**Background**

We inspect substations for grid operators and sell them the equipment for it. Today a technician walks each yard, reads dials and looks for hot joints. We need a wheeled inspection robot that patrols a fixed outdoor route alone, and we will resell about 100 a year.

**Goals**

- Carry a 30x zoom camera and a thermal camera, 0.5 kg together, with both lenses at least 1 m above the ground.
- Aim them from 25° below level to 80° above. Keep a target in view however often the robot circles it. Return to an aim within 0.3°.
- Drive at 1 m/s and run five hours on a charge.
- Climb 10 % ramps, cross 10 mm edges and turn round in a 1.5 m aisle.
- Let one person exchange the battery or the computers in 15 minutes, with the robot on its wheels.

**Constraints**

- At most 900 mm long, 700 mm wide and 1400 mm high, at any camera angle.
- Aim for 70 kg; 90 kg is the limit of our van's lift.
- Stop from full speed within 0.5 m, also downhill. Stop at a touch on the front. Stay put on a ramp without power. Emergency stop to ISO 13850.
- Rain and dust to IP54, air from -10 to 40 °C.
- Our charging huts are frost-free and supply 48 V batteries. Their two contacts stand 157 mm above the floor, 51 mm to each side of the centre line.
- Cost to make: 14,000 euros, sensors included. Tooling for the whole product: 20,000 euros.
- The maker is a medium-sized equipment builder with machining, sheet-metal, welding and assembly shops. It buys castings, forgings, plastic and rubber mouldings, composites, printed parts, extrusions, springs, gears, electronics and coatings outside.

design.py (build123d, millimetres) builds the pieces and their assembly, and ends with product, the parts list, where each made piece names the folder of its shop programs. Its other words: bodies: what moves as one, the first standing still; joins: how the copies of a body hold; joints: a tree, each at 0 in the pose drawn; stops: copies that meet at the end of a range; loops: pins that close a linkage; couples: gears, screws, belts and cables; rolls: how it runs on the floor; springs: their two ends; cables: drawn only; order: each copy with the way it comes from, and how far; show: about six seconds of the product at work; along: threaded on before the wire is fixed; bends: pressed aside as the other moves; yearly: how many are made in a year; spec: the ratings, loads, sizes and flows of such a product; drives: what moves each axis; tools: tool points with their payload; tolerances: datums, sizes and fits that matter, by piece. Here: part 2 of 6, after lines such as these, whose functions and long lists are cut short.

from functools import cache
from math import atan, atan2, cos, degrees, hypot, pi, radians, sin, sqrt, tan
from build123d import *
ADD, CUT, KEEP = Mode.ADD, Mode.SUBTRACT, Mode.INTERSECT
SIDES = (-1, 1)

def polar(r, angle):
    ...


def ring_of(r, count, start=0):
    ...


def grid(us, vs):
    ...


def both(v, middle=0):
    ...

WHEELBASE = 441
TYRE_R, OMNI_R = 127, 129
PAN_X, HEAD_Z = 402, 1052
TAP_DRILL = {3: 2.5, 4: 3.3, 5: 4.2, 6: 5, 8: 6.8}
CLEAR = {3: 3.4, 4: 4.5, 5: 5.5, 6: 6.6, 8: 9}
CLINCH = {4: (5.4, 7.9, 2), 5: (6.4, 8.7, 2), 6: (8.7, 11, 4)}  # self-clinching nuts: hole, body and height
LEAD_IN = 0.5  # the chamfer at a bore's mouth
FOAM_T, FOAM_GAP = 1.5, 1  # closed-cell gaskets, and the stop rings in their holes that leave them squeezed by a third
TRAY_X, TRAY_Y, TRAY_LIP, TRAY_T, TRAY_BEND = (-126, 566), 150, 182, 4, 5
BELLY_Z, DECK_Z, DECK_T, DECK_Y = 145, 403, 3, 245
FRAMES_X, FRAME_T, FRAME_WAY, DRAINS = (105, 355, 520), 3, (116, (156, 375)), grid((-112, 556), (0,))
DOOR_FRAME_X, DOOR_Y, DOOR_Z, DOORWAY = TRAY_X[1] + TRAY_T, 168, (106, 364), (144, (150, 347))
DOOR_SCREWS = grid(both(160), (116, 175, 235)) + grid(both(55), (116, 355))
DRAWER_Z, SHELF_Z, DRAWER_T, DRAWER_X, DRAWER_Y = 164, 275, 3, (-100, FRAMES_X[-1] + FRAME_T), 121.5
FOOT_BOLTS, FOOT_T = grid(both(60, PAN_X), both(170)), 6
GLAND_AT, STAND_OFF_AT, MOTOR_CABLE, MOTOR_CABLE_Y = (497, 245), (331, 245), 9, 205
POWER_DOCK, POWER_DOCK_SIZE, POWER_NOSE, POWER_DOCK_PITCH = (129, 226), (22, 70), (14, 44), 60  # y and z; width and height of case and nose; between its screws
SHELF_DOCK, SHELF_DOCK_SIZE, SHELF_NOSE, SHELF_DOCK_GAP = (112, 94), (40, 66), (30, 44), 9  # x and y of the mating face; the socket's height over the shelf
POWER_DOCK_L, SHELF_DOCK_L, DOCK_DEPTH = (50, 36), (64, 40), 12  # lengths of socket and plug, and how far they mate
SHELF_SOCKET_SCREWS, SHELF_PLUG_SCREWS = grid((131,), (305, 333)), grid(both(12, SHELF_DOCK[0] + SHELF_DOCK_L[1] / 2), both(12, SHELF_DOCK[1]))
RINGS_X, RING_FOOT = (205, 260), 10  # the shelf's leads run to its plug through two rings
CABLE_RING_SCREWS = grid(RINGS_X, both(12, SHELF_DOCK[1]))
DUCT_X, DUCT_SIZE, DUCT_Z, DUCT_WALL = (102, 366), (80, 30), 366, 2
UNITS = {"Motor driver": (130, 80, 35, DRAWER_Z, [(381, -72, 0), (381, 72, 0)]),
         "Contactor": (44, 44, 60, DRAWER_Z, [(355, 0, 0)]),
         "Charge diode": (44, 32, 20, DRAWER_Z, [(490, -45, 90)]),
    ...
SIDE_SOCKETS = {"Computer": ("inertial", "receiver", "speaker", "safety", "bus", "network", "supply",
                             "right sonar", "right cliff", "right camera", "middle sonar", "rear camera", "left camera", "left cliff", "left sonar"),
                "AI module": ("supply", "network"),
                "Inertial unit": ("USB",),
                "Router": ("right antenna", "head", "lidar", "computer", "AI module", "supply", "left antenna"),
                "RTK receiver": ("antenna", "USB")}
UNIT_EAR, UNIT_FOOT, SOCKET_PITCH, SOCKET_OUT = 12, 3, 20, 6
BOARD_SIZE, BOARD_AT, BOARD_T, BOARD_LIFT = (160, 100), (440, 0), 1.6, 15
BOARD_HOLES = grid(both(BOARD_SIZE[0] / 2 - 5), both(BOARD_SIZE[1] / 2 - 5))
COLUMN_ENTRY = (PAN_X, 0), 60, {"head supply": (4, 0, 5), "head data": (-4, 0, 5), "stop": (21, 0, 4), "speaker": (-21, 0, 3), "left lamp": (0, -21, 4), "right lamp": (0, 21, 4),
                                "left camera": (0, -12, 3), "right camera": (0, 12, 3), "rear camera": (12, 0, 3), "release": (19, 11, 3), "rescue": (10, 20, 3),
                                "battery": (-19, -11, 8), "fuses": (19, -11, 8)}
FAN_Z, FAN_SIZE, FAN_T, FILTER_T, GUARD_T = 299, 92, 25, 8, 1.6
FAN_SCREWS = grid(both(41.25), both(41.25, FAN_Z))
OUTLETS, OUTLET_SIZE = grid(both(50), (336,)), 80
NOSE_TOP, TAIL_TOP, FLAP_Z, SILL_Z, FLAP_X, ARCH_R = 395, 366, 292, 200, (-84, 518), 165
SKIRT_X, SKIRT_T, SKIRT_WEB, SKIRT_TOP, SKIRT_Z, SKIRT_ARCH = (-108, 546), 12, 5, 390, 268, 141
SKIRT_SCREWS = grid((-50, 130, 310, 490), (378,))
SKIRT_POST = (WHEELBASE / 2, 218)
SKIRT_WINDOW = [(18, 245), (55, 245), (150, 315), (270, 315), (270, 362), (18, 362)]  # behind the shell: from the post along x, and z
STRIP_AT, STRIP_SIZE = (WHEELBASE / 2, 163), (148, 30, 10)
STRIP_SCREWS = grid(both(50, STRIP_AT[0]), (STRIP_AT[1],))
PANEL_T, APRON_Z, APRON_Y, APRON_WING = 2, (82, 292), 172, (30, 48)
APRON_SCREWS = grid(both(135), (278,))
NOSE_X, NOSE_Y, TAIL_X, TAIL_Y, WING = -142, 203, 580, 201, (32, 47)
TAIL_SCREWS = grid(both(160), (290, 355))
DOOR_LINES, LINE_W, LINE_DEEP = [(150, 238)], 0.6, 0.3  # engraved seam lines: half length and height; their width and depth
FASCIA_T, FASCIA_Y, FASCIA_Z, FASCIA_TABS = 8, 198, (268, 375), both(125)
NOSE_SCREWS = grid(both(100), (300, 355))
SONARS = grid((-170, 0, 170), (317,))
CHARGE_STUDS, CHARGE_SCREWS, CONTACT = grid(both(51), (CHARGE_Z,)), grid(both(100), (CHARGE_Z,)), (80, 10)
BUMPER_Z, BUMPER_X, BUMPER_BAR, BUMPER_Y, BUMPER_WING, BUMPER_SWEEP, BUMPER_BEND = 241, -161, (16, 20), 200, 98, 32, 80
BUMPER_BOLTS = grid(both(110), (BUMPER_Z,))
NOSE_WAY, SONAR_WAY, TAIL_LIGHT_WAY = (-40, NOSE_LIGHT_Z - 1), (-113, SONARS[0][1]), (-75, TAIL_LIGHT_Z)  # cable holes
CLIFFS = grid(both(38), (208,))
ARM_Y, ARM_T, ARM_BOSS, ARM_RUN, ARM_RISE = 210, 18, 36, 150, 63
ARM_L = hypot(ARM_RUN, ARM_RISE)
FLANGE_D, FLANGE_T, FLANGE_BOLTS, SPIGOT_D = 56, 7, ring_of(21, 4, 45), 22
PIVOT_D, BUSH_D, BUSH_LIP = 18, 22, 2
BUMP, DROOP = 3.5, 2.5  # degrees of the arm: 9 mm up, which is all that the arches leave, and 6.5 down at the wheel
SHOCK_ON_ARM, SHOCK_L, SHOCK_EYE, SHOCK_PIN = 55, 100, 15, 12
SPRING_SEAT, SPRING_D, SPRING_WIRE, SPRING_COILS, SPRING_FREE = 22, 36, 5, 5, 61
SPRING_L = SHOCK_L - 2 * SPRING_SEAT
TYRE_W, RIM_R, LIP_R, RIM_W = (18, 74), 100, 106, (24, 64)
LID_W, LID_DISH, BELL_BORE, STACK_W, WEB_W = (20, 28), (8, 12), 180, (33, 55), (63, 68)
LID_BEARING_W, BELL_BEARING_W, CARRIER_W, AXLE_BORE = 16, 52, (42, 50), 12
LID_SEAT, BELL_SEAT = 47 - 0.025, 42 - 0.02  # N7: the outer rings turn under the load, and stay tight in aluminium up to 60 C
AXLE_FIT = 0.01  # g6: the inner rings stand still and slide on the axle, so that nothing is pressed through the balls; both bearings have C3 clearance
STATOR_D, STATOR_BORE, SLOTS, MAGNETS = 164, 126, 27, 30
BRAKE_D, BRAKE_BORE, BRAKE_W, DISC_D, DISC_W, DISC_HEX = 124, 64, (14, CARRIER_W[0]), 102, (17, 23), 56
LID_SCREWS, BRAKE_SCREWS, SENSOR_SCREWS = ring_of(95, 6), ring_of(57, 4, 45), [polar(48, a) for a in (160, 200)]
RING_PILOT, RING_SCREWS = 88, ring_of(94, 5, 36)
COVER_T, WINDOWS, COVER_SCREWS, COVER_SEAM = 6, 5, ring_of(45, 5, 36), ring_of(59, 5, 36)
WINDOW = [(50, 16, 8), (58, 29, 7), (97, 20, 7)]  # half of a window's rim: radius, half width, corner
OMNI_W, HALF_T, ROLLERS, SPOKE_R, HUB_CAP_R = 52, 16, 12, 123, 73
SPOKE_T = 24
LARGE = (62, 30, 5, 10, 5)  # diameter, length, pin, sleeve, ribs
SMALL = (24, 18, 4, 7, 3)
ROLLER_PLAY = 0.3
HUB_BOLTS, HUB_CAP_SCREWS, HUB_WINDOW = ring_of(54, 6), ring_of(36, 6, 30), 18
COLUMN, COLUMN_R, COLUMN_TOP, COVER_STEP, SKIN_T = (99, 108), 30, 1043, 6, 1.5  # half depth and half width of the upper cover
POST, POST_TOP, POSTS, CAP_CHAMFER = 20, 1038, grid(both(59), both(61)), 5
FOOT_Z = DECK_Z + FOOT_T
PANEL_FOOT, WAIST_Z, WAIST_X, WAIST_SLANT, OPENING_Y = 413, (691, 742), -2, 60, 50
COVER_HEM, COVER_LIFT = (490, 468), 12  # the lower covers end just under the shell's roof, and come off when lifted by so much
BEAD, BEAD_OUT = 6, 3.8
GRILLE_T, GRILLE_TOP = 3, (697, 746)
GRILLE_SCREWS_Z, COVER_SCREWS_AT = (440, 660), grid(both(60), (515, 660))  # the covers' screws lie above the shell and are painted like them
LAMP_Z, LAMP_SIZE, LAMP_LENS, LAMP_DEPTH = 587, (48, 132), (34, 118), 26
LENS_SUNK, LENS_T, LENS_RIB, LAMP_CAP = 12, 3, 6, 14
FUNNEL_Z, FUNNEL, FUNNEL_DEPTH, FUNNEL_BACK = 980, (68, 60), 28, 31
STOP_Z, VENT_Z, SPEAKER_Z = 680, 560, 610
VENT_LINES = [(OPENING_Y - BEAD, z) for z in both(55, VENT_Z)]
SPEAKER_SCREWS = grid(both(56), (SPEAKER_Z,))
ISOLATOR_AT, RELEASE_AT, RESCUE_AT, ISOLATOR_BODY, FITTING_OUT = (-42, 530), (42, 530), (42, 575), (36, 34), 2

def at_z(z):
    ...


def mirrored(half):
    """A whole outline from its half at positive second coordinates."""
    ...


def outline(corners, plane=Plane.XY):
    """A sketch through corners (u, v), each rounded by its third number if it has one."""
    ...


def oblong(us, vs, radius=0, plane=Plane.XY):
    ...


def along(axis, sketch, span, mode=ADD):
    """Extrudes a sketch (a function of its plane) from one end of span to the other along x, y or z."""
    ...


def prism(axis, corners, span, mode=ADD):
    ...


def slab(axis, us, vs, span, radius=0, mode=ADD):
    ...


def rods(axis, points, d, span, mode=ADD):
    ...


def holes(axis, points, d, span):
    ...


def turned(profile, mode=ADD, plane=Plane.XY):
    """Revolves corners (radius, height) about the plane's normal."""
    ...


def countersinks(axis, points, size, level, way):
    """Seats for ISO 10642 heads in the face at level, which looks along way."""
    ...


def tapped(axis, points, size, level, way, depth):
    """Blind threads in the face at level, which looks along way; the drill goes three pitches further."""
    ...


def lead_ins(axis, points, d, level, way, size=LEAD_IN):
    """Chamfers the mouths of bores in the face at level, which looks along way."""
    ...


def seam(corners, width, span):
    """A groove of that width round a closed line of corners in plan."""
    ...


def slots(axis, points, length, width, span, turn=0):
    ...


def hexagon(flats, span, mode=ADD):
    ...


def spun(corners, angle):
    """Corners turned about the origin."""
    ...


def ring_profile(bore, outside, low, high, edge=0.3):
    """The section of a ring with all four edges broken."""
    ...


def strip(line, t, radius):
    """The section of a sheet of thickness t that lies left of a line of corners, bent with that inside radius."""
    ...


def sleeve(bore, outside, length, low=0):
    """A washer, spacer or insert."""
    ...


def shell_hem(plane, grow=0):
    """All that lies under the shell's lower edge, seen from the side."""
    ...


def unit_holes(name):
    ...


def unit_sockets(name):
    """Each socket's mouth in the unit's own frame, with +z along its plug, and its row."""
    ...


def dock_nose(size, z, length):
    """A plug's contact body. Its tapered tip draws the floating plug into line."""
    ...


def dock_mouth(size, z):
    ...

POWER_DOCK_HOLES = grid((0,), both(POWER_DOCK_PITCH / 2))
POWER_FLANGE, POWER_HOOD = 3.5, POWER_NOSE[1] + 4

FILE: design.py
@cache
def make_power_plug():
    """x = 0 lies on the drawer's ear; its leads enter from the drawer's side."""
    wide, high = (v / 2 for v in POWER_DOCK_SIZE)
    with BuildPart() as part:
        slab("x", both(wide), both(high), (0, POWER_FLANGE), 2)
        slab("x", both(wide), both(POWER_HOOD / 2), (0, POWER_DOCK_L[1]), 2)
        dock_nose(POWER_NOSE, 0, DRAWER_T + FRAME_T + DOCK_DEPTH - 0.5)
        holes("x", POWER_DOCK_HOLES, CLEAR[3], (0, POWER_FLANGE))
    return part.part


SHELF_NOSE_Z, SHELF_FLANGE = (SHELF_DOCK_GAP + SHELF_DOCK_SIZE[1]) / 2, SHELF_DOCK[0] - FRAMES_X[0] - FRAME_T
SHELF_PLUG_HOLES = [(x - SHELF_DOCK[0], y - SHELF_DOCK[1]) for x, y in SHELF_PLUG_SCREWS]
CABLE_RING_HOLES = [(0, y - SHELF_DOCK[1]) for _, y in CABLE_RING_SCREWS[:2]]


@cache
def make_shelf_socket():
    """Hangs by its flange on the first frame, in a lane that the shelf keeps free; z = 0 is the shelf."""
    (wide, high), places = SHELF_DOCK_SIZE, [(y - SHELF_DOCK[1], z - SHELF_Z) for y, z in SHELF_SOCKET_SCREWS]
    with BuildPart() as part:
        slab("x", both(wide / 2), (SHELF_DOCK_GAP, high), (-SHELF_DOCK_L[0], 0), 2)
        slab("x", (0, places[0][0] + 8), (places[0][1] - 8, high), (-SHELF_FLANGE, 0), 2)
        dock_mouth(SHELF_NOSE, SHELF_NOSE_Z)
        holes("x", places, CLEAR[4], (-SHELF_FLANGE, 0))
    return part.part


@cache
def make_shelf_plug():
    wide, high = SHELF_DOCK_SIZE
    with BuildPart() as part:
        slab("x", both(wide / 2), (0, high), (0, SHELF_DOCK_L[1]), 2)
        dock_nose(SHELF_NOSE, SHELF_NOSE_Z, DOCK_DEPTH - 0.5)
        holes("z", SHELF_PLUG_HOLES, 4, (0, 9))
    return part.part


@cache
def make_cable_ring():
    """Keeps the shelf's leads below the lintel."""
    wide, high = SHELF_DOCK_SIZE
    with BuildPart() as part:
        slab("x", both(wide / 2), (0, high + 2), both(5), 4)
        slab("x", both(wide / 2 - 2.5), (RING_FOOT, high - 0.5), both(5), 2, CUT)
        slab("x", both(0.5), (high - 1, high + 2), both(5), mode=CUT)
        holes("z", CABLE_RING_HOLES, 4, (0, RING_FOOT - 1))
    return part.part


@cache
def make_duct():
    """Slotted wiring duct; the deck is its cover. y = 0 lies on the tray's wall."""
    (wide, high), length = DUCT_SIZE, DUCT_X[1] - DUCT_X[0]
    with BuildPart() as part:
        slab("x", (-wide, 0), (0, high), (0, length))
        slab("x", (DUCT_WALL - wide, -DUCT_WALL), (DUCT_WALL, high), (0, length), mode=CUT)
        slots("y", [(x, high / 2 + 2) for x in range(12, length, 20)], high - 10, 8, (-wide, DUCT_WALL - wide), 90)
    return part.part


@cache
def make_cable_clamp(wide, high, length):
    """Self-adhesive, with a strap that snaps shut; z = 0 is its base, and the leads run along x."""
    with BuildPart() as part:
        slab("x", both(wide / 2 + 2), (0, high + 3.5), both(length / 2), 1)
        slab("x", both(wide / 2), (2, high + 2), both(length / 2), mode=CUT)
    return part.part


@cache
def make_stand_off():
    """Carries a motor's cable past the rear shock absorber; z = 0 is the tray's wall."""
    high = MOTOR_CABLE_Y - TRAY_Y
    with BuildPart() as part:
        rods("z", [(0, 0)], 10, (0, high - MOTOR_CABLE / 2))
        rods("x", [(0, high)], MOTOR_CABLE + 5, both(6))
        holes("x", [(0, high)], MOTOR_CABLE + 0.4, both(6))
        slab("x", both(3.5), (high, high + MOTOR_CABLE), both(6), mode=CUT)
        holes("z", [(0, 0)], 5, (0, 12))
    return part.part


@cache
def make_unit(name):
    """A bought unit in its case: screw ears at both ends, its sockets, and fins on the larger ones."""
    length, width, high, level, _ = UNITS[name]
    fins = [10 * k - 5 * (width // 10 - 1) for k in range(width // 10 * (length >= 100))]
    with BuildPart() as part:
        slab("z", both(length / 2 + UNIT_EAR), both(width / 2), (0, UNIT_FOOT), 3)
        slab("z", both(length / 2), both(width / 2), (0, high), 3)
        for y in [y for y in fins if abs(y) > 8 or name in SIDE_SOCKETS]:
            slab("x", both(2.5, y), (high - 7, high), both(length / 2), mode=CUT)
        for mouth, _ in unit_sockets(name).values():
            extrude(oblong(both(8), both(5), 0, mouth), -SOCKET_OUT)
        holes("z", unit_holes(name), CLEAR[3 if level == DRAWER_Z else 4], (0, UNIT_FOOT))
    return part.part


@cache
def make_fan():
    holes_at = [(y, z - FAN_Z) for y, z in FAN_SCREWS]
    with BuildPart() as part:
        slab("z", both(FAN_SIZE / 2), both(FAN_SIZE / 2), (0, FAN_T), 5)
        turned([(17, 0), (44, 0), (44, FAN_T), (17, FAN_T)], CUT)
        with PolarLocations(30, 7):
            with Locations(Location((0, 0, 12), (35, 0, 0))):
                Box(31, 20, 1.2)
        holes("z", holes_at, CLEAR[4], (0, FAN_T))
    return part.part


@cache
def make_fan_filter():
    """A frame with its mat, held by the fan's four screws."""
    with BuildPart() as part:
        slab("z", both(FAN_SIZE / 2), both(FAN_SIZE / 2), (0, FILTER_T), 5)
        holes("z", [(0, 0)], 88, (0, 2))
        holes("z", [(0, 0)], 88, (FILTER_T - 2, FILTER_T))
        holes("z", [(y, z - FAN_Z) for y, z in FAN_SCREWS], CLEAR[4], (0, FILTER_T))
    return part.part


@cache
def make_fan_guard():
    """Rings 6 apart on a diagonal cross."""
    places = [(y, z - FAN_Z) for y, z in FAN_SCREWS]
    with BuildPart() as part:
        for r in range(12, 45, 8):
            turned([(r - 1, 0), (r + 1, 0), (r + 1, GUARD_T), (r - 1, GUARD_T)])
        for angle in (45, -45):
            prism("z", spun(mirrored([(-hypot(*places[0]), 1), (hypot(*places[0]), 1)]), angle), (0, GUARD_T))
        rods("z", places, 9, (0, GUARD_T))
        holes("z", places, CLEAR[4], (0, GUARD_T))
    return part.part


@cache
def make_outlet_mat():
    with BuildPart() as part:
        slab("z", both(OUTLET_SIZE / 2), both(OUTLET_SIZE / 2), (0, 3), 3)
    return part.part


@cache
def make_safety_board():
    with BuildPart() as part:
        slab("z", both(BOARD_SIZE[0] / 2), both(BOARD_SIZE[1] / 2), (0, BOARD_T))
        holes("z", BOARD_HOLES, 3.2, (0, BOARD_T))
    return part.part


# ---------------------------------------------------------------- skirts, nose, tail and bumper
def skirt_outline(plane, grow=0):
    """The skirt seen from the side; grow moves its lower edge up."""
    (front, rear), low = SKIRT_X, SKIRT_Z + grow
    with BuildSketch(plane) as sketch:
        add(outline([(front, low), (0, low), (0, BELLY_Z), (WHEELBASE, BELLY_Z), (WHEELBASE, low), (rear, low), (rear, SKIRT_TOP), (front, SKIRT_TOP)]))
        with Locations((0, TYRE_R), (WHEELBASE, TYRE_R)):
            Circle(SKIRT_ARCH + grow, mode=CUT)
        if not grow:
            fillet([v for v in sketch.vertices() if abs(v.Y - BELLY_Z) < 0.01], 9)
    return sketch.sketch


def skirt(side):
    """Thin where the shell laps over it, with a band of full thickness round the shell's edge and a lower lip round the wheels."""
    inner, web, lip, face = (side * (DECK_Y + t) for t in (0, SKIRT_WEB, SKIRT_T - 3, SKIRT_T))
    with BuildPart() as band:
        along("y", lambda plane: skirt_outline(plane, 11), (web, face))
        along("y", lambda plane: shell_hem(plane, -1), (web, face), KEEP)
    with BuildPart() as part:
        along("y", skirt_outline, (inner, lip))
        with BuildPart(mode=CUT):
            slab("y", (SKIRT_X[0] - 1, SKIRT_X[1] + 1), (0, SKIRT_TOP + 1), (web, face))
            along("y", lambda plane: shell_hem(plane, -1), (web, face), CUT)
        add(band.part)
        for way in SIDES:
            prism("y", [(SKIRT_POST[0] + way * u, z, 12) for u, z in SKIRT_WINDOW], (inner, face), CUT)
        holes("y", SKIRT_SCREWS + STRIP_SCREWS, CLEAR[4], (inner, face))
        holes("y", [SKIRT_POST], CLEAR[5], (inner, face))
        countersinks("y", SKIRT_SCREWS, 4, web, side)
    return part.part


@cache
def make_left_skirt():
    return skirt(-1)


@cache
def make_right_skirt():
    return skirt(1)


@cache
def make_side_strip():
    length, width, high = STRIP_SIZE
    with BuildPart() as part:
        with BuildSketch():
            SlotOverall(length, width)
        extrude(amount=high)
        fillet(part.edges().group_by(Axis.Z)[-1], 5)
        slots("z", [(0, 0)], length - 2 * width, 2, (high - 0.8, high))
        holes("z", [(x - STRIP_AT[0], 0) for x, _ in STRIP_SCREWS], 5, (0, 7.5))
    return part.part


def threaded_post(d, length, size, depth):
    r = d / 2
    with BuildPart() as part:
        turned([(0, 0), (r - 0.5, 0), (r, 0.5), (r, length - 0.5), (r - 0.5, length), (0, length)])
        tapped("z", [(0, 0)], size, 0, -1, depth)
        tapped("z", [(0, 0)], size, length, 1, depth)
    return part.part


@cache
def make_skirt_post():
    return threaded_post(14, DECK_Y - TRAY_Y, 5, 12)


def winged(x, half, wing, way):
    """Plan of an end panel whose face at x looks along way, with both ends swept back."""
    line = [(x - way * wing[0], -half - wing[1]), (x, -half), (x, half), (x - way * wing[0], half + wing[1])]
    return strip(line[::way], PANEL_T, 6)


def wing_plane(x, half, wing, way, side):
    """The outer face of a swept end: x runs along it from the bend, y up or down, z out of it."""
    run = Vector(-way * wing[0], side * wing[1]).normalized()
    return Plane((x, side * half, 0), x_dir=run, z_dir=(way * abs(run.Y), side * abs(run.X), 0))


DOOR_X = DOOR_FRAME_X + FOAM_GAP
APRON_X = (TRAY_X[0] - PANEL_T, DOOR_X + PANEL_T)


@cache
def make_front_apron():
    with BuildPart() as part:
        prism("z", winged(APRON_X[0], APRON_Y, APRON_WING, -1), APRON_Z)
        for points, d in ((APRON_SCREWS, CLEAR[4]), (BUMPER_BOLTS, CLEAR[6]), (CLIFFS, 12.5), ([(0, BUMPER_Z)], 7)):
            holes("x", points, d, (APRON_X[0], TRAY_X[0]))
    return part.part


def engraved(sheet, lines, face):
    """A sheet with level seam lines in its face that looks along +x."""
    with BuildPart() as part:
        add(sheet)
        for half, z in lines:
            slab("x", both(half), both(LINE_W / 2, z), (face - LINE_DEEP, face), mode=CUT)
    return part.part


def door_sheet():
    """The service door. The fan draws air through its slots, which the tail panel hides and keeps the rain from."""
    span = (DOOR_X, APRON_X[1])
    with BuildPart() as part:
        prism("z", winged(APRON_X[1], APRON_Y, APRON_WING, 1), APRON_Z)
        slab("x", both(DOOR_Y), (APRON_Z[0], DOOR_Z[1]), span, 5)
        for points, d in ((DOOR_SCREWS + TAIL_SCREWS + CHARGE_SCREWS + FAN_SCREWS, CLEAR[4]), (CHARGE_STUDS, 9), ([TAIL_LIGHT_WAY], 7)):
            holes("x", points, d, span)
        for up in range(-26, 40, 8):
            slots("x", [(0, FAN_Z + up)], 2 * int(sqrt(44**2 - up**2)), 5.5, span)
        for side in SIDES:
            extrude(oblong(both(5, 30), sorted((side * -105, side * -225)), 4, wing_plane(APRON_X[1], APRON_Y, APRON_WING, 1, side)), -PANEL_T, mode=CUT)
    return part.part


@cache
def make_rear_apron():
    return engraved(door_sheet(), DOOR_LINES, APRON_X[1])


@cache
def make_nose_panel():
    with BuildPart() as part:
        prism("z", winged(NOSE_X, NOSE_Y, WING, -1), (SKIRT_Z, NOSE_TOP - 1))
        for points, d in ((NOSE_SCREWS, CLEAR[4]), (SONARS, 22), ([NOSE_WAY], 7)):
            holes("x", points, d, (NOSE_X, NOSE_X + PANEL_T))
    return part.part


@cache
def make_fascia():
    """The raised plate on the nose, with three ultrasonic sensors and its panel lines."""
    (low, high), back, face, y = FASCIA_Z, NOSE_X, NOSE_X - FASCIA_T, FASCIA_Y
    with BuildPart() as part:
        prism("x", [(-y + 22, low, 6), (y - 22, low, 6), (y, low + 26, 6), (y, high - 14, 6), (y - 14, high, 6), (-y + 14, high, 6), (-y, high - 14, 6), (-y, low + 26, 6)], (face, back))
        for middle in FASCIA_TABS:  # they lap over the light bar
            prism("x", [(middle - 16, high - 1), (middle + 16, high - 1), (middle + 8, high + 9, 3), (middle - 8, high + 9, 3)], (face, back))
        slab("x", both(y), (high + 2, high + 10), (back - 5.5, back), mode=CUT)
        slab("x", both(y - 28), (low + 6, low + 16), (face, face + 3), 4, CUT)
        for middle in (-138, -52, 52, 138):
            slab("x", both(45 if abs(middle) < 100 else 35, middle), (low + 26, high - 12), (face, face + 1), 5, CUT)
        rods("x", SONARS, 34, (face, face + 1))
        holes("x", SONARS, 20, (face, back))
        holes("x", NOSE_SCREWS, 5, (back - 6, back))
    return part.part


@cache
def make_sonar():
    with BuildPart() as part:
        turned([(0, -14), (9.95, -14), (9.95, 0), (12.5, 0), (12, 1.2), (8, 1.2), (8, 0.6), (0, 0.6)])
    return part.part


@cache
def make_light_bar(length, width):
    with BuildPart() as part:
        with BuildSketch():
            SlotOverall(length, width)
        extrude(amount=5)
    return part.part


@cache
def make_corner_lens():
    """Lit edgewise by the nose light; x runs back along the swept end of the nose, y down."""
    with BuildPart() as part:
        prism("z", [(0, 0, 1), (46, 0, 1), (46, 40, 5), (22, 40, 10), (0, 14, 3)], (0, LENS_T))
    return part.part


@cache
def make_nose_pad():
    """The raised plate under each corner lens; x runs back along the swept end of the nose, y down."""
    with BuildPart() as part:
        prism("z", [(0, 0, 1), (30, 0, 3), (30, 50, 3), (16, 64, 3), (0, 64, 1)], (0, LENS_T))
    return part.part


@cache
def make_tail_panel():
    with BuildPart() as part:
        prism("z", winged(TAIL_X, TAIL_Y, WING, 1), (SKIRT_Z, TAIL_TOP - 1))
        holes("x", TAIL_SCREWS, CLEAR[4], (TAIL_X - PANEL_T, TAIL_X))
    return part.part


CHARGE_SLEEVE = 4


@cache
def make_charge_block():
    """Insulating carrier of the two contacts. They lie in pockets, 22 apart, with a rib between them that stands prouder than they do."""
    studs = [(y, 0) for y, _ in CHARGE_STUDS]
    with BuildPart() as part:
        slab("z", both(CHARGE_SCREWS[1][0] + 7), both(8), (0, 5), 3)
        slab("z", both(2.5), both(8), (5, 8))
        for y, _ in studs:
            slab("z", both(CONTACT[0] / 2, y), both(CONTACT[1] / 2), (4, 5), 2, CUT)
        rods("z", studs, 8.4, (-CHARGE_SLEEVE, 0))
        holes("z", studs, 5, (-CHARGE_SLEEVE, 5))
        holes("z", [(y, 0) for y, _ in CHARGE_SCREWS], 4, (0, 4.5))
    return part.part


@cache
def make_charge_contact():
    with BuildPart() as part:
        slab("z", both(CONTACT[0] / 2), both(CONTACT[1] / 2), (4, 6.5), 2)
        rods("z", [(0, 0)], 5, (-CHARGE_SLEEVE - 7, 4))
    return part.part


def bumper_line(x):
    longer = (BUMPER_X - x) * tan(radians(BUMPER_SWEEP / 2))
    (back, out), y = polar(BUMPER_WING + longer, 90 - BUMPER_SWEEP), BUMPER_Y + longer
    return [(x + back, y + out), (x, y), (x, -y), (x + back, -y - out)]


@cache
def make_bumper_bar():
    deep, high = BUMPER_BAR
    with BuildPart() as part:
        prism("z", strip(bumper_line(BUMPER_X - deep / 2), deep, BUMPER_BEND - deep / 2), both(high / 2))
        tapped("x", [(y, 0) for y, _ in BUMPER_BOLTS], 6, BUMPER_X + deep / 2, 1, 10)
        holes("x", [(0, 0)], 6.5, both(deep / 2, BUMPER_X))
    return part.part


@cache
def make_bumper_strip():
    deep, high = BUMPER_BAR
    with BuildPart() as part:
        prism("z", strip(bumper_line(BUMPER_X - 1.5 * deep - 0.1), deep, BUMPER_BEND + deep / 2 + 0.1), both(high / 2 + 1))
        front = [face for face in part.faces() if face.normal_at().X < -0.7]
        fillet([edge for face in front for edge in face.edges() if abs(edge.center().Z) > 1], 7)
    return part.part


BUMPER_POST = APRON_X[0] - BUMPER_X - BUMPER_BAR[0] / 2


@cache
def make_bumper_post():
    with BuildPart() as part:
        turned(ring_profile(CLEAR[6], 20, 0, BUMPER_POST, 0.5))
    return part.part


@cache
def make_cliff_sensor():
    """Looks at the ground ahead; its threaded neck points to -z."""
    with BuildPart() as part:
        prism("y", [(-12, 0), (12, 0), (12, 10, 2), (4, 23, 2), (-13, 14, 2)], both(14))
        rods("z", [(0, 0)], 12, (-13, 0))
    return part.part


# ---------------------------------------------------------------- suspension
@cache
def make_swing_arm():
    """Symmetric about its length, so that one piece serves all four corners."""
    hub, boss = FLANGE_D / 2 + 2, 17
    with BuildPart() as part:
        with BuildSketch(at_z(-ARM_T)) as plan:
            Circle(hub)
            with Locations((ARM_L, 0)):
                Circle(boss)
            add(outline(mirrored([(0, 20), (ARM_L, 12)])))
            fillet([v for v in plan.vertices() if abs(v.Y) > 1], 12)
        extrude(amount=ARM_T)
        rods("z", [(ARM_L, 0)], 2 * boss, (-ARM_BOSS, -ARM_T))
        for points, d in (([(0, 0)], SPIGOT_D), (FLANGE_BOLTS, CLEAR[6]), ([(SHOCK_ON_ARM, 0)], 8), ([(ARM_L, 0)], BUSH_D)):
            holes("z", points, d, (-ARM_BOSS, 0))
        slab("z", (SHOCK_ON_ARM + 16, ARM_L - boss - 5), both(8), (-ARM_T, -4), 6, CUT)
        lead_ins("z", [(0, 0)], SPIGOT_D, 0, 1)
        lead_ins("z", [(ARM_L, 0)], BUSH_D, 0, 1)
        lead_ins("z", [(ARM_L, 0)], BUSH_D, -ARM_BOSS, -1)
    return part.part


def flange_profile(spigot):
    r, f = SPIGOT_D / 2 - 0.02, FLANGE_D / 2
    return [(r - 0.6, -spigot), (r, 0.6 - spigot), (r, 0), (f - 0.5, 0), (f, 0.5), (f, FLANGE_T - 0.5), (f - 0.5, FLANGE_T)]


def seat(d, low, high, lead=0.6):
    return [(d / 2, low), (d / 2, high - lead), (d / 2 - lead, high)]


STUD_SHOULDER, STUD_END = ARM_Y - ARM_BOSS - BUSH_LIP - TRAY_Y - 0.1, ARM_Y + BUSH_LIP - TRAY_Y + 0.1


@cache
def make_pivot_stud():
    with BuildPart() as part:
        turned([(0, -3.5), *flange_profile(3.5), *seat(26, FLANGE_T, STUD_SHOULDER), *seat(PIVOT_D - 0.04, STUD_SHOULDER, STUD_END), (0, STUD_END)])
        holes("z", FLANGE_BOLTS, 6, (0, FLANGE_T))
        tapped("z", [(0, 0)], 6, STUD_END, 1, 14)
    return part.part


@cache
def make_pivot_bush():
    with BuildPart() as part:
        turned([(PIVOT_D / 2, -14), (BUSH_D / 2 - 0.4, -14), (BUSH_D / 2 + 0.02, -13.4), (BUSH_D / 2 + 0.02, 0), (13, 0), (13, BUSH_LIP), (PIVOT_D / 2, BUSH_LIP)])
    return part.part


@cache
def make_end_washer():
    """Holds an arm on its stud, or an omni wheel on its axle."""
    with BuildPart() as part:
        turned(ring_profile(CLEAR[6], 25, 0, 3))
    return part.part


SHOCK_GAP = ARM_Y - ARM_T - TRAY_Y
SHOCK_PIN_L = (SHOCK_GAP + SHOCK_EYE) / 2 + 0.2


@cache
def make_shock_pin():
    collar = SHOCK_PIN_L - SHOCK_EYE - 0.4
    with BuildPart() as part:
        turned([(4.2, 0), (9.5, 0), (10, 0.5), *seat(20, 0.5, collar)[1:], *seat(SHOCK_PIN - 0.05, collar, SHOCK_PIN_L, 0.4), (4.2, SHOCK_PIN_L)])
    return part.part


def shock_line(angle):
    """How far the shock's lower eye lies beside and below its upper one when the arm has risen by that angle."""
    reach, slope = ARM_L - SHOCK_ON_ARM, degrees(atan2(ARM_RISE, ARM_RUN))
    (x0, z0), (x1, z1) = polar(reach, -slope), polar(reach, angle - slope)
    return x1 - x0, z0 + SHOCK_L - z1


def shock_stroke(angle):
    return SHOCK_L - hypot(*shock_line(angle))


def shock_swing(angle):
    return degrees(atan2(*shock_line(angle)))


def shock_eye(height):
    rods("y", [(0, height)], 18, both(SHOCK_EYE / 2))
    holes("y", [(0, height)], SHOCK_PIN, both(SHOCK_EYE / 2))


SHOCK_MOUTH, PISTON_Z, PISTON_H, BUFFER_Z = 43, 57, 10, (26, 39)


@cache
def make_shock_body():
    """The piston meets the ends of its bore at full droop and at full bump."""
    top, floor, ceiling = SHOCK_L - SPRING_SEAT, PISTON_Z + shock_stroke(-DROOP), PISTON_Z + PISTON_H + shock_stroke(BUMP)
    with BuildPart() as part:
        turned([(4.05, SHOCK_MOUTH), (10.5, SHOCK_MOUTH), (10.5, top - 6), (12, top - 6), (12, top + 8), (6, top + 10), (6, SHOCK_L - 7), (0, SHOCK_L - 7), (0, ceiling), (8, ceiling), (8, floor), (4.05, floor)])
        shock_eye(SHOCK_L)
    return part.part


@cache
def make_shock_rod():
    """With its spring seat and its piston."""
    with BuildPart() as part:
        turned([(0, 7), (6, 7), (6, SPRING_SEAT - 8), (SPRING_D / 2, SPRING_SEAT - 4), (SPRING_D / 2, SPRING_SEAT), (12.5, SPRING_SEAT), (12, BUFFER_Z[0]), (4, BUFFER_Z[0]),
                (4, PISTON_Z), (7.95, PISTON_Z), (7.95, PISTON_Z + PISTON_H), (0, PISTON_Z + PISTON_H)])
        shock_eye(0)
    return part.part


@cache
def make_shock_buffer():
    """Rubber on the rod: it takes the last third of the bump travel."""
    low, high = BUFFER_Z
    with BuildPart() as part:
        turned([(4, low), (10.5, low), (10.5, high - 5), (8, high), (4, high)])
    return part.part


@cache
def make_spring():
    return sleeve(SPRING_D - 2 * SPRING_WIRE, SPRING_D, SPRING_L)


# ---------------------------------------------------------------- drive wheel
CARRIER_SEAT, KEY_W, AXLE_WAY, AXLE_WAY_D = (39, BELL_BEARING_W - 0.3), 45.4, 34.5, 8.5
AXLE_KEY, AXLE_KEYWAY = (6, 12, 7.5), (6.05, 13.8)  # DIN 6885: the key's width, length and floor; the hub's width and floor
CLIP_W, CLIP_T, CLIP_GROOVE = LID_BEARING_W + 12, 1.2, (23.9, 1.3)  # DIN 471 for 25 mm: the groove's diameter and width
LEAD_WINDOW = (18.5, 40)


@cache
def make_motor_axle():
    """Hollow for the motor's cable. A circlip outside the lid's bearing keeps the wheel on."""
    end, r, floor, far = BELL_BEARING_W + 12, (25 - AXLE_FIT) / 2, CLIP_GROOVE[0] / 2, CLIP_W + CLIP_GROOVE[1]
    with BuildPart() as part:
        turned([(0, -10), *flange_profile(10), *seat(30, FLANGE_T, LID_BEARING_W), (r, LID_BEARING_W), (r, CLIP_W), (floor, CLIP_W), (floor, far), *seat(2 * r, far, CARRIER_SEAT[0]),
                *seat(22.02, *CARRIER_SEAT), *seat(20 - AXLE_FIT, CARRIER_SEAT[1], end), (0, end)])
        holes("z", [(0, 0)], AXLE_BORE, (-10, AXLE_WAY + 2.5))
        holes("x", [(0, AXLE_WAY)], AXLE_WAY_D, both(13))
        holes("z", FLANGE_BOLTS, 6, (0, FLANGE_T))
        slots("x", [(0, KEY_W)], AXLE_KEY[1], AXLE_KEY[0] - 0.02, (AXLE_KEY[2], 12), 90)  # P9
    return part.part


@cache
def make_circlip():
    with BuildPart() as part:
        rods("z", [(0, -0.6)], CLIP_GROOVE[0] + 4.8, (0, CLIP_T))
        slab("z", both(5.5), (10, 16.3), (0, CLIP_T), 1.5)
        holes("z", [(0, 0)], CLIP_GROOVE[0], (0, CLIP_T))
        slab("z", both(1), (0, 17), (0, CLIP_T), mode=CUT)
        holes("z", grid(both(3.2), (14,)), 2, (0, CLIP_T))
    return part.part


@cache
def make_stator_carrier():
    (low, high), r, (near, far) = CARRIER_W, STATOR_BORE / 2, LEAD_WINDOW
    with BuildPart() as part:
        turned([(11.5, CARRIER_SEAT[0]), (17, CARRIER_SEAT[0]), (17, low), (r - 0.5, low), (r, low + 0.5), (r, high - 2), (r + 2, high - 2), (r + 2, high), (13, high), (13, CARRIER_SEAT[1]), (11, CARRIER_SEAT[1]), (11, CARRIER_SEAT[0] + 0.5)])
        slab("z", (0, AXLE_KEYWAY[1]), both(AXLE_KEYWAY[0] / 2), CARRIER_SEAT, mode=CUT)
        slots("z", ring_of((near + far) / 2, 2), far - near, 11, CARRIER_W)
        holes("z", ring_of(39, 2, 90), 34, CARRIER_W)
        holes("z", BRAKE_SCREWS, CLEAR[4], CARRIER_W)
        holes("z", SENSOR_SCREWS, 3, CARRIER_W)
    return part.part


@cache
def make_stator():
    """Laminated stack with its 27 coils. Three Hall latches sit at the air gap, in every third slot: 120 electrical degrees apart."""
    r, bore, (low, high) = STATOR_D / 2, STATOR_BORE / 2 + 0.03, STACK_W
    with BuildPart() as part:
        turned([(bore, low), (r, low), (r, high), (bore + 2.5, high), (bore + 2.5, CARRIER_W[1] - 2), (bore, CARRIER_W[1] - 2)])
        with PolarLocations(r - 6, SLOTS, 180 / SLOTS):
            with Locations((0, 0, (low + high) / 2)):
                Box(14, 2.5, high - low, mode=CUT)
        with PolarLocations(r - 7.5, SLOTS):
            with Locations((0, 0, (low + high) / 2)):
                Box(11, 12, high - low + 7)
        with PolarLocations(r - 1, 3, 180 - 3 * 360 / SLOTS, 9 * 360 / SLOTS):
            with Locations((0, 0, high - 1.5)):
                Box(1.6, 4, 5)
    return part.part


@cache
def make_magnet_ring():
    low, high = STACK_W
    with BuildPart() as part:
        turned(ring_profile(STATOR_D + 1.4, BELL_BORE - 0.05, low, high))
        with PolarLocations(STATOR_D / 2 + 2, MAGNETS):
            with Locations((0, 0, (low + high) / 2)):
                Box(4, 1.6, high - low, mode=CUT)
    return part.part


@cache
def make_brake_magnet():
    """Counter plate, armature, springs and coil, sold as one with the air gap set. 510 N on the disc's two linings give 16 N m."""
    (low, high), (near, far), bore, rim, room = BRAKE_W, DISC_W, BRAKE_BORE / 2, BRAKE_D / 2, DISC_D / 2 + 1
    with BuildPart() as part:
        turned([(bore + 4, low), (rim, low), (rim, high), (bore, high), (bore, far + 0.1), (room, far + 0.1), (room, near - 0.1), (bore + 4, near - 0.1)])
        holes("z", BRAKE_SCREWS, 4, (high - 8, high))
    return part.part


@cache
def make_brake_disc():
    """Lined on both sides."""
    with BuildPart() as part:
        rods("z", [(0, 0)], DISC_D, DISC_W)
        hexagon(DISC_HEX + 0.1, DISC_W, CUT)
    return part.part


@cache
def make_sensor_board():
    """The encoder's read head."""
    low = CARRIER_W[1]
    with BuildPart() as part:
        turned([(32, low), (56, low), (56, low + BOARD_T), (32, low + BOARD_T)])
        prism("z", [(0, 0), polar(90, 148), (-90, 0), polar(90, 212)], (low, low + BOARD_T), KEEP)
        slab("z", (-39, -33), both(3, -11), (low + BOARD_T, low + 3.2))
        slab("z", (-42, 0), both(6), (low, low + BOARD_T), mode=CUT)
        holes("z", SENSOR_SCREWS, CLEAR[3], (low, low + BOARD_T))
    return part.part


BELL_BOSS_D, ENCODER_W, LID_SPIGOT = 56, 54, BELL_BORE - 0.06
O_GROOVE = (1.5, 4.3, 1.55)  # from, to and depth, for a 2 mm cord


@cache
def make_encoder_ring():
    return sleeve(BELL_BOSS_D + 0.05, 76, 4)


LID_BOSS, DISH_R = 31, BRAKE_D / 2 + 4


def lid_disc():
    (low, high), (outer, inner), r, back, (near, far, deep), seat_r = LID_W, LID_DISH, LID_SPIGOT / 2, RIM_W[0], O_GROOVE, LID_SEAT / 2
    with BuildPart() as part:
        turned([(17, outer), (DISH_R + 3, outer), (DISH_R + 4, outer + 1), (DISH_R + 4, low), (LIP_R - 0.5, low), (LIP_R, low + 0.5), (LIP_R, back), (r, back), (r, back + near), (r - deep, back + near),
                (r - deep, back + far), (r, back + far), (r, back + 5.5), (r - 0.5, back + 6), (r - 6, back + 6), (r - 6, back), (DISH_R, back), (DISH_R, inner), (LID_BOSS, inner), (LID_BOSS, high),
                (seat_r + LEAD_IN, high), (seat_r, high - LEAD_IN), (seat_r, LID_BEARING_W), (21, LID_BEARING_W), (21, 10), (17, 10)])
    return part.part

@cache
def make_motor_lid():
    """Dished to make room for the brake, whose disc it drives by the hexagon round its bearing."""
    flats = (DISC_W[0] - 2, LID_W[1])
    with BuildPart() as corners:
        rods("z", [(0, 0)], 2 * LID_BOSS + 2, flats)
        hexagon(DISC_HEX, flats, CUT)
    with BuildPart() as part:
        add(lid_disc())
        add(corners.part, mode=CUT)
        holes("z", LID_SCREWS, CLEAR[5], (LID_W[0], RIM_W[0]))
    return part.part


@cache
def make_motor_bell():
    """Rotor housing and rim in one."""
    (back, lip), (web, face), r, boss, seat_w, seat_r = RIM_W, WEB_W, BELL_BORE / 2, BELL_BOSS_D / 2, BELL_BEARING_W, BELL_SEAT / 2
    with BuildPart() as part:
        turned([(r + 1, back), (RIM_R - 0.5, back), (RIM_R, back + 0.5), (RIM_R, lip - 1), (RIM_R - 1, lip), (RING_PILOT, lip), *seat(2 * RING_PILOT, lip, face)[1:], (0, face),
                (0, seat_w + 13), (18, seat_w + 13), (18, seat_w + 12), (seat_r, seat_w + 12), (seat_r, seat_w + LEAD_IN), (seat_r + LEAD_IN, seat_w), (boss, seat_w), (boss, ENCODER_W + 4), (50, ENCODER_W + 4), (50, web),
                (r - 6, web), (r - 6, STACK_W[1]), (r, STACK_W[1]), (r, back + 1)])
        tapped("z", LID_SCREWS, 5, back, -1, 12)
        tapped("z", RING_SCREWS, 4, lip, 1, 8)
        tapped("z", COVER_SCREWS, 4, face, 1, 4.5)
    return part.part


@cache
def make_rim_ring():
    """It clamps the tyre, and comes off to change it while the motor stays shut."""
    lip, face, top = RIM_W[1], WEB_W[1], TYRE_W[1] - 1
    with BuildPart() as part:
        turned([(RING_PILOT + 0.05, lip), (LIP_R - 0.5, lip), (LIP_R, lip + 0.5), (LIP_R, top - 0.5), (LIP_R - 0.5, top), (RIM_R, top), (RIM_R, face), (RING_PILOT + 0.05, face)])
        holes("z", RING_SCREWS, CLEAR[4], (lip, face))
        countersinks("z", RING_SCREWS, 4, face, 1)
    return part.part


@cache
def make_tyre():
    """Stretched by 2 % onto the rim, and squeezed between the lid and the rim ring."""
    (low, high), back, lip, r, bore = TYRE_W, RIM_W[0], RIM_W[1] + 1, TYRE_R, 0.98 * RIM_R
    middle, wall = (low + high) / 2, LIP_R + 0.5
    tread = [p for w in (-15, -5, 5, 15) for p in ((r, middle + w - 1.2), (r - 2.5, middle + w - 1.2), (r - 2.5, middle + w + 1.2), (r, middle + w + 1.2))]
    with BuildPart() as part:
        turned([(bore, back), (wall, back), (wall, low + 1), (LIP_R + 6, low, 4), (r, low, 10), *tread, (r, high, 10), (LIP_R + 6, high, 4), (wall, high - 1), (wall, lip), (bore, lip)])
        for w, start in ((low + 5, 0), (high - 5, 0), (middle - 10, 4.5), (middle + 10, 4.5)):
            with PolarLocations(r, 40, start):
                with Locations((0, 0, w)):
                    Box(4 if start else 12, 2, 9 if start else 12, mode=CUT)
    return part.part


def window(inset, plane, angle=0):
    with BuildSketch(plane) as sketch:
        add(outline(spun(mirrored(WINDOW), angle)))
        if inset:
            offset(amount=-inset)
    return sketch.sketch


@cache
def make_wheel_cover():
    with BuildPart() as part:
        rods("z", [(0, 0)], 2 * RIM_R - 0.6, (0, COVER_T))
        for k in range(WINDOWS):
            angle = 360 * k / WINDOWS
            along("z", lambda plane: window(3.5, plane, angle), (0, COVER_T), CUT)
            prism("z", spun(mirrored([(70, 0, 2), (95, 21, 2)]), angle + 180 / WINDOWS), (COVER_T - 1.5, COVER_T), CUT)
        seam(COVER_SEAM, 1.5, (COVER_T - 0.6, COVER_T))
        holes("z", COVER_SCREWS, CLEAR[4], (0, COVER_T))
        countersinks("z", COVER_SCREWS, 4, COVER_T, 1)
    return part.part


@cache
def make_window_rim():
    with BuildPart() as part:
        along("z", lambda plane: window(3.7, plane), (0.5, COVER_T))
        along("z", lambda plane: window(0, plane), (COVER_T, COVER_T + 1.6))
        along("z", lambda plane: window(6, plane), (0, COVER_T + 2), CUT)
    return part.part


# ---------------------------------------------------------------- omni wheel
OMNI_BEARINGS = (OMNI_W - HALF_T, OMNI_W + HALF_T - 12)
STEP = 360 / ROLLERS
HUB_POCKET = [(26, 8.5, 4), (54, 24.5, 4), (62, 8, 4)]  # half of a pocket between two bolts


@cache
def make_omni_axle():
    end = OMNI_W + HALF_T - 0.3
    with BuildPart() as part:
        turned([(0, -10), *flange_profile(10), *seat(26, FLANGE_T, OMNI_BEARINGS[0]), *seat(19.99, OMNI_BEARINGS[0], end), (0, end)])
        holes("z", FLANGE_BOLTS, 6, (0, FLANGE_T))
        tapped("z", [(0, 0)], 6, end, 1, 14)
    return part.part


@cache
def make_hub_spacer():
    with BuildPart() as part:
        turned(ring_profile(20.2, 25, 0, 2 * HALF_T - 24))
    return part.part


def roller_r(roller):
    return OMNI_R - roller[0] / 2


def roller_gap(roller):
    """Half the room that a roller and its sleeve have between two spokes."""
    return roller[1] / 2 + 2 * ROLLER_PLAY


def hub_disc():
    with BuildPart() as part:
        turned([(18, 0), (SPOKE_R, 0), (SPOKE_R, SPOKE_T, 12), (HUB_CAP_R + 3, SPOKE_T), (HUB_CAP_R + 3, HALF_T), (21.5, HALF_T), (20.99, HALF_T - 0.5), (20.99, HALF_T - 12), (18, HALF_T - 12)])
    return part.part


@cache
def make_hub_half():
    """A star of twelve forked spokes. Two of them, face to face at z = 0, clamp the rollers' pins."""
    with BuildPart() as part:
        add(hub_disc())
        for roller, start, room, pin_half in ((LARGE, 0, 1.6, 21.1), (SMALL, STEP / 2, 0.8, 13.2)):
            r, d, pin = roller_r(roller), roller[0], roller[2]
            bay = mirrored([(r - d / 2 - room, roller_gap(roller), 3.2), (OMNI_R, roller_gap(roller))])
            groove = mirrored([(r - pin / 2, pin_half, 1.6), (r + pin / 2, pin_half, 1.6)])
            for k in range(ROLLERS):
                prism("z", spun(bay, start + k * STEP), (0, SPOKE_T), CUT)
                prism("z", spun(groove, start + k * STEP), (0, pin / 2 - 0.02), CUT)
        for k in range(6):
            prism("z", spun(mirrored(HUB_POCKET), 30 + 60 * k), (0, HALF_T - 5), CUT)
        holes("z", HUB_BOLTS, CLEAR[5], (0, HALF_T))
        holes("z", ring_of(51, 6, 30), HUB_WINDOW, (0, HALF_T))
        holes("z", HUB_CAP_SCREWS, CLEAR[4], (0, HALF_T))
    return part.part


def roller_tyre(roller):
    """Ribbed, and crowned to the circle of the wheel."""
    d, length, _, bore, ribs = roller
    crown = lambda s: sqrt(OMNI_R**2 - s * s) - roller_r(roller)
    pitch, deep, end = length / ribs, d / 25 + 0.5, length / 2
    profile = [(bore / 2, -end)]
    for k in range(ribs):
        a, b = k * pitch - end + (k > 0) * 0.9, (k + 1) * pitch - end - (k < ribs - 1) * 0.9
        profile += [(crown(a) - deep, a - 0.3)] * (k > 0) + [(crown(a), a, 1.2 if k else 3), (crown(b), b, 1.2 if k < ribs - 1 else 3)] + [(crown(b) - deep, b + 0.3)] * (k < ribs - 1)
    with BuildPart() as part:
        turned([*profile, (bore / 2, end)])
    return part.part


def roller_sleeve(roller):
    _, length, pin, outside, _ = roller
    return sleeve(pin + 0.1, outside, length + 2 * ROLLER_PLAY, -length / 2 - ROLLER_PLAY)


@cache
def make_large_roller():
    return roller_tyre(LARGE)


@cache
def make_small_roller():
    return roller_tyre(SMALL)


def make_large_sleeve():
    return roller_sleeve(LARGE)


def make_small_sleeve():
    return roller_sleeve(SMALL)


def cap_dome(sunk):
    rim, crown = 10, 21
    with BuildSketch(Plane.XZ) as section:
        with BuildLine():
            Polyline((0, crown - sunk), (0, 0), (HUB_CAP_R - 6, 0), (HUB_CAP_R, 6), (HUB_CAP_R, rim - sunk))
            TangentArc((0, crown - sunk), (HUB_CAP_R, rim - sunk), tangent=(1, 0))
        make_face()
    return section.sketch


@cache
def make_hub_cap():
    with BuildPart() as petals:
        for k in range(6):
            petal = strip(mirrored([(HUB_CAP_R + 2, 23), (22, 8)]), 2.4, 5.5)
            prism("z", spun(petal, 30 + 60 * k), (7, 24))
        revolve(cap_dome(1.2), Axis.Z, mode=CUT)
    with BuildPart() as part:
        revolve(cap_dome(0), Axis.Z)
        add(petals.part, mode=CUT)
        turned([(0, 0), (14, 0), (14, 4), (7, 11), (0, 11)], CUT)
        holes("z", HUB_BOLTS, 11, (0, 5.6))
        holes("z", HUB_CAP_SCREWS[::2], 5, (0, 10))
    return part.part


# ---------------------------------------------------------------- column; x runs from the pan axis
POST_SECTION = [p for k in range(4) for p in spun([(10, -10), (10, -3.1), (8.2, -3.1), (8.2, -5.5), (6.6, -5.5), (4.4, -3.1), (4.4, 3.1), (6.6, 5.5), (8.2, 5.5), (8.2, 3.1), (10, 3.1)], 90 * k)]
POST_Y = POSTS[1][1] + POST / 2


@cache
def make_column_foot():
    bolts = [(x - PAN_X, y) for x, y in FOOT_BOLTS]
    with BuildPart() as part:
        slab("z", both(78), both(TRAY_LIP), (0, FOOT_T), 8)
        holes("z", [(0, 0)], COLUMN_ENTRY[1], (0, FOOT_T))
        holes("z", bolts + POSTS, CLEAR[6], (0, FOOT_T))
        countersinks("z", POSTS, 6, 0, -1)
    return part.part


@cache
def make_column_post():
    """Slotted profile 20 x 20 with slot 6, tapped at both ends."""
    length = POST_TOP - FOOT_Z
    with BuildPart() as part:
        prism("z", POST_SECTION, (0, length))
        holes("z", [(0, 0)], TAP_DRILL[6], (0, length))
        holes("z", [(0, 0)], 6, (0, 16))
        holes("z", [(0, 0)], 6, (length - 16, length))
    return part.part


@cache
def make_slot_nut():
    with BuildPart() as part:
        prism("y", [(-5, 0), (5, 0), (5, -1.4), (3.4, -3), (-3.4, -3), (-5, -1.4)], both(5))
        holes("z", [(0, 0)], 4, (-3, 0))
    return part.part


def column_channel(way, top):
    """A black panel between the lower covers, with its flanges on the posts."""
    face, end, y = way * COLUMN[0], way * (POSTS[2][0] - 12), POST_Y + GRILLE_T
    prism("z", strip([(end, -y), (face, -y), (face, y), (end, y)][::way], GRILLE_T, 4), (PANEL_FOOT, top))
    holes("y", grid((way * POSTS[2][0],), GRILLE_SCREWS_Z), CLEAR[4], both(y))
    holes("x", COVER_SCREWS_AT, CLINCH[4][0], (face, face - way * GRILLE_T))
    return face, face - way * GRILLE_T


@cache
def make_grille():
    with BuildPart() as part:
        wall = column_channel(-1, GRILLE_TOP[0])
        slots("x", [(11 * i, 520 + 22 * j + 11 * (i % 2)) for i in range(-3, 4) for j in range(8 - i % 2)], 17, 6, wall, 90)
        holes("x", SPEAKER_SCREWS, 3, wall)
    return part.part


def rear_channel():
    with BuildPart() as part:
        wall = column_channel(1, GRILLE_TOP[1])
        slots("x", [(0, VENT_Z + 7 * k) for k in range(-7, 8)], 76, 3.5, wall)
        holes("x", [(0, STOP_Z)], 22.3, wall)  # IEC 60947-5-1 panel hole
    return part.part


@cache
def make_rear_panel():
    return engraved(rear_channel(), VENT_LINES, COLUMN[0])


WAIST_RUN = (WAIST_Z[1] - WAIST_Z[0]) / tan(radians(WAIST_SLANT))
BEAD_BEND, BEAD_CORNER = 18, 12


def lower_cover(side):
    deep, half = (v + COVER_STEP for v in COLUMN)
    (low, high), far = WAIST_Z, 120
    with BuildPart() as part:
        line = [(deep, side * OPENING_Y), (deep, side * half), (-deep, side * half), (-deep, side * OPENING_Y)]
        prism("z", strip(line[::side], SKIN_T, COLUMN_R + COVER_STEP - SKIN_T), (min(COVER_HEM), high))
        prism("y", [(-deep, COVER_HEM[0]), (deep, COVER_HEM[1]), (deep, PANEL_FOOT), (-deep, PANEL_FOOT)], both(far), CUT)
        prism("y", [(-far, low), (WAIST_X, low, BEAD_BEND + BEAD / 2), (WAIST_X + WAIST_RUN, high, BEAD_BEND - BEAD / 2), (far, high), (far, high + 9), (-far, high + 9)], both(far), CUT)
        for top, span in ((low, (-far, 0)), (high, (0, far))):
            edge = side * OPENING_Y
            prism("x", [(edge, top - 20), (edge, top, BEAD_CORNER - BEAD / 2), (edge + side * 20, top), (edge + side * 20, top + 5), (edge - side * 5, top + 5), (edge - side * 5, top - 20)], span, CUT)
        slab("y", both(LAMP_SIZE[0] / 2 - 2.8), both(LAMP_SIZE[1] / 2 - 2.8, LAMP_Z), (side * half, 0), 10, CUT)
        holes("x", [p for p in COVER_SCREWS_AT if p[0] * side > 0], CLEAR[4], both(far))
        if side > 0:
            holes("y", [RELEASE_AT, RESCUE_AT], 19.2, (0, far))
            holes("y", [ISOLATOR_AT], 22.3, (0, far))
    return part.part


@cache
def make_left_cover():
    return lower_cover(-1)


@cache
def make_right_cover():
    return lower_cover(1)


def bead_path(side, out=BEAD_OUT, rise=BEAD / 2):
    """Corners of a line that follows the lower cover's edge, out from the upper cover and rise above that edge, each with its bend radius."""
    x, y, edge, r = COLUMN[0] + out, side * (COLUMN[1] + out), side * (OPENING_Y - BEAD / 2), COLUMN_R + out
    low, high, shift = WAIST_Z[0] + rise, WAIST_Z[1] + rise, rise * tan(radians(WAIST_SLANT / 2))
    return [((-x, edge, COVER_HEM[0]), 0), ((-x, edge, low), BEAD_CORNER), ((-x, y, low), r), ((WAIST_X - shift, y, low), BEAD_BEND + BEAD / 2 - rise),
            ((WAIST_X + WAIST_RUN - shift, y, high), BEAD_BEND - BEAD / 2 + rise), ((x, y, high), r), ((x, edge, high), BEAD_CORNER), ((x, edge, COVER_HEM[1]), 0)]


def square_bar(corners):
    """A bar of the bead's section along corners with their bend radii."""
    path = [(Vector(p), r) for p, r in corners]
    face = oblong(both(BEAD / 2), both(BEAD / 2), 1.5, Plane(path[0][0], x_dir=(1, 0, 0), z_dir=path[1][0] - path[0][0])).face()
    with BuildPart() as part:
        for (here, r), (there, _) in zip(path[1:], path[2:] + [(None, 0)]):
            way = (here - face.center()).normalized()
            turn = way.get_angle(there - here) if r else 0
            run = (here - face.center()).length - r * tan(radians(turn / 2))
            extrude(face, run, dir=way)
            face = face.translate(way * run)
            if r:
                normal = way.cross(there - here).normalized()
                axis = Axis(face.center() + normal.cross(way) * r, normal)
                add(Solid.revolve(face, turn, axis))
                face = face.rotate(axis, turn)
    return part.part


def bead(side):
    return square_bar(bead_path(side))


@cache
def make_waist_seal(side):
    """Sponge inside the lower cover's edge, the black line within the bead; the upper cover squeezes it by a quarter."""
    _, (front, _), *between, (rear, _), _ = bead_path(side, COVER_STEP - SKIN_T - BEAD / 2, -BEAD / 2)
    start, end = ((x, side * (OPENING_Y + BEAD_CORNER), z) for x, _, z in (front, rear))
    return square_bar([(start, 0), *between, (end, 0)])


@cache
def make_left_bead():
    return bead(-1)


@cache
def make_right_bead():
    return bead(1)


FUNNEL_FACES = [Plane((0, -COLUMN[1], FUNNEL_Z), x_dir=(1, 0, 0), z_dir=(0, -1, 0)), Plane((0, COLUMN[1], FUNNEL_Z), x_dir=(-1, 0, 0), z_dir=(0, 1, 0)),
                Plane((COLUMN[0], 0, FUNNEL_Z), x_dir=(0, 1, 0), z_dir=(1, 0, 0))]
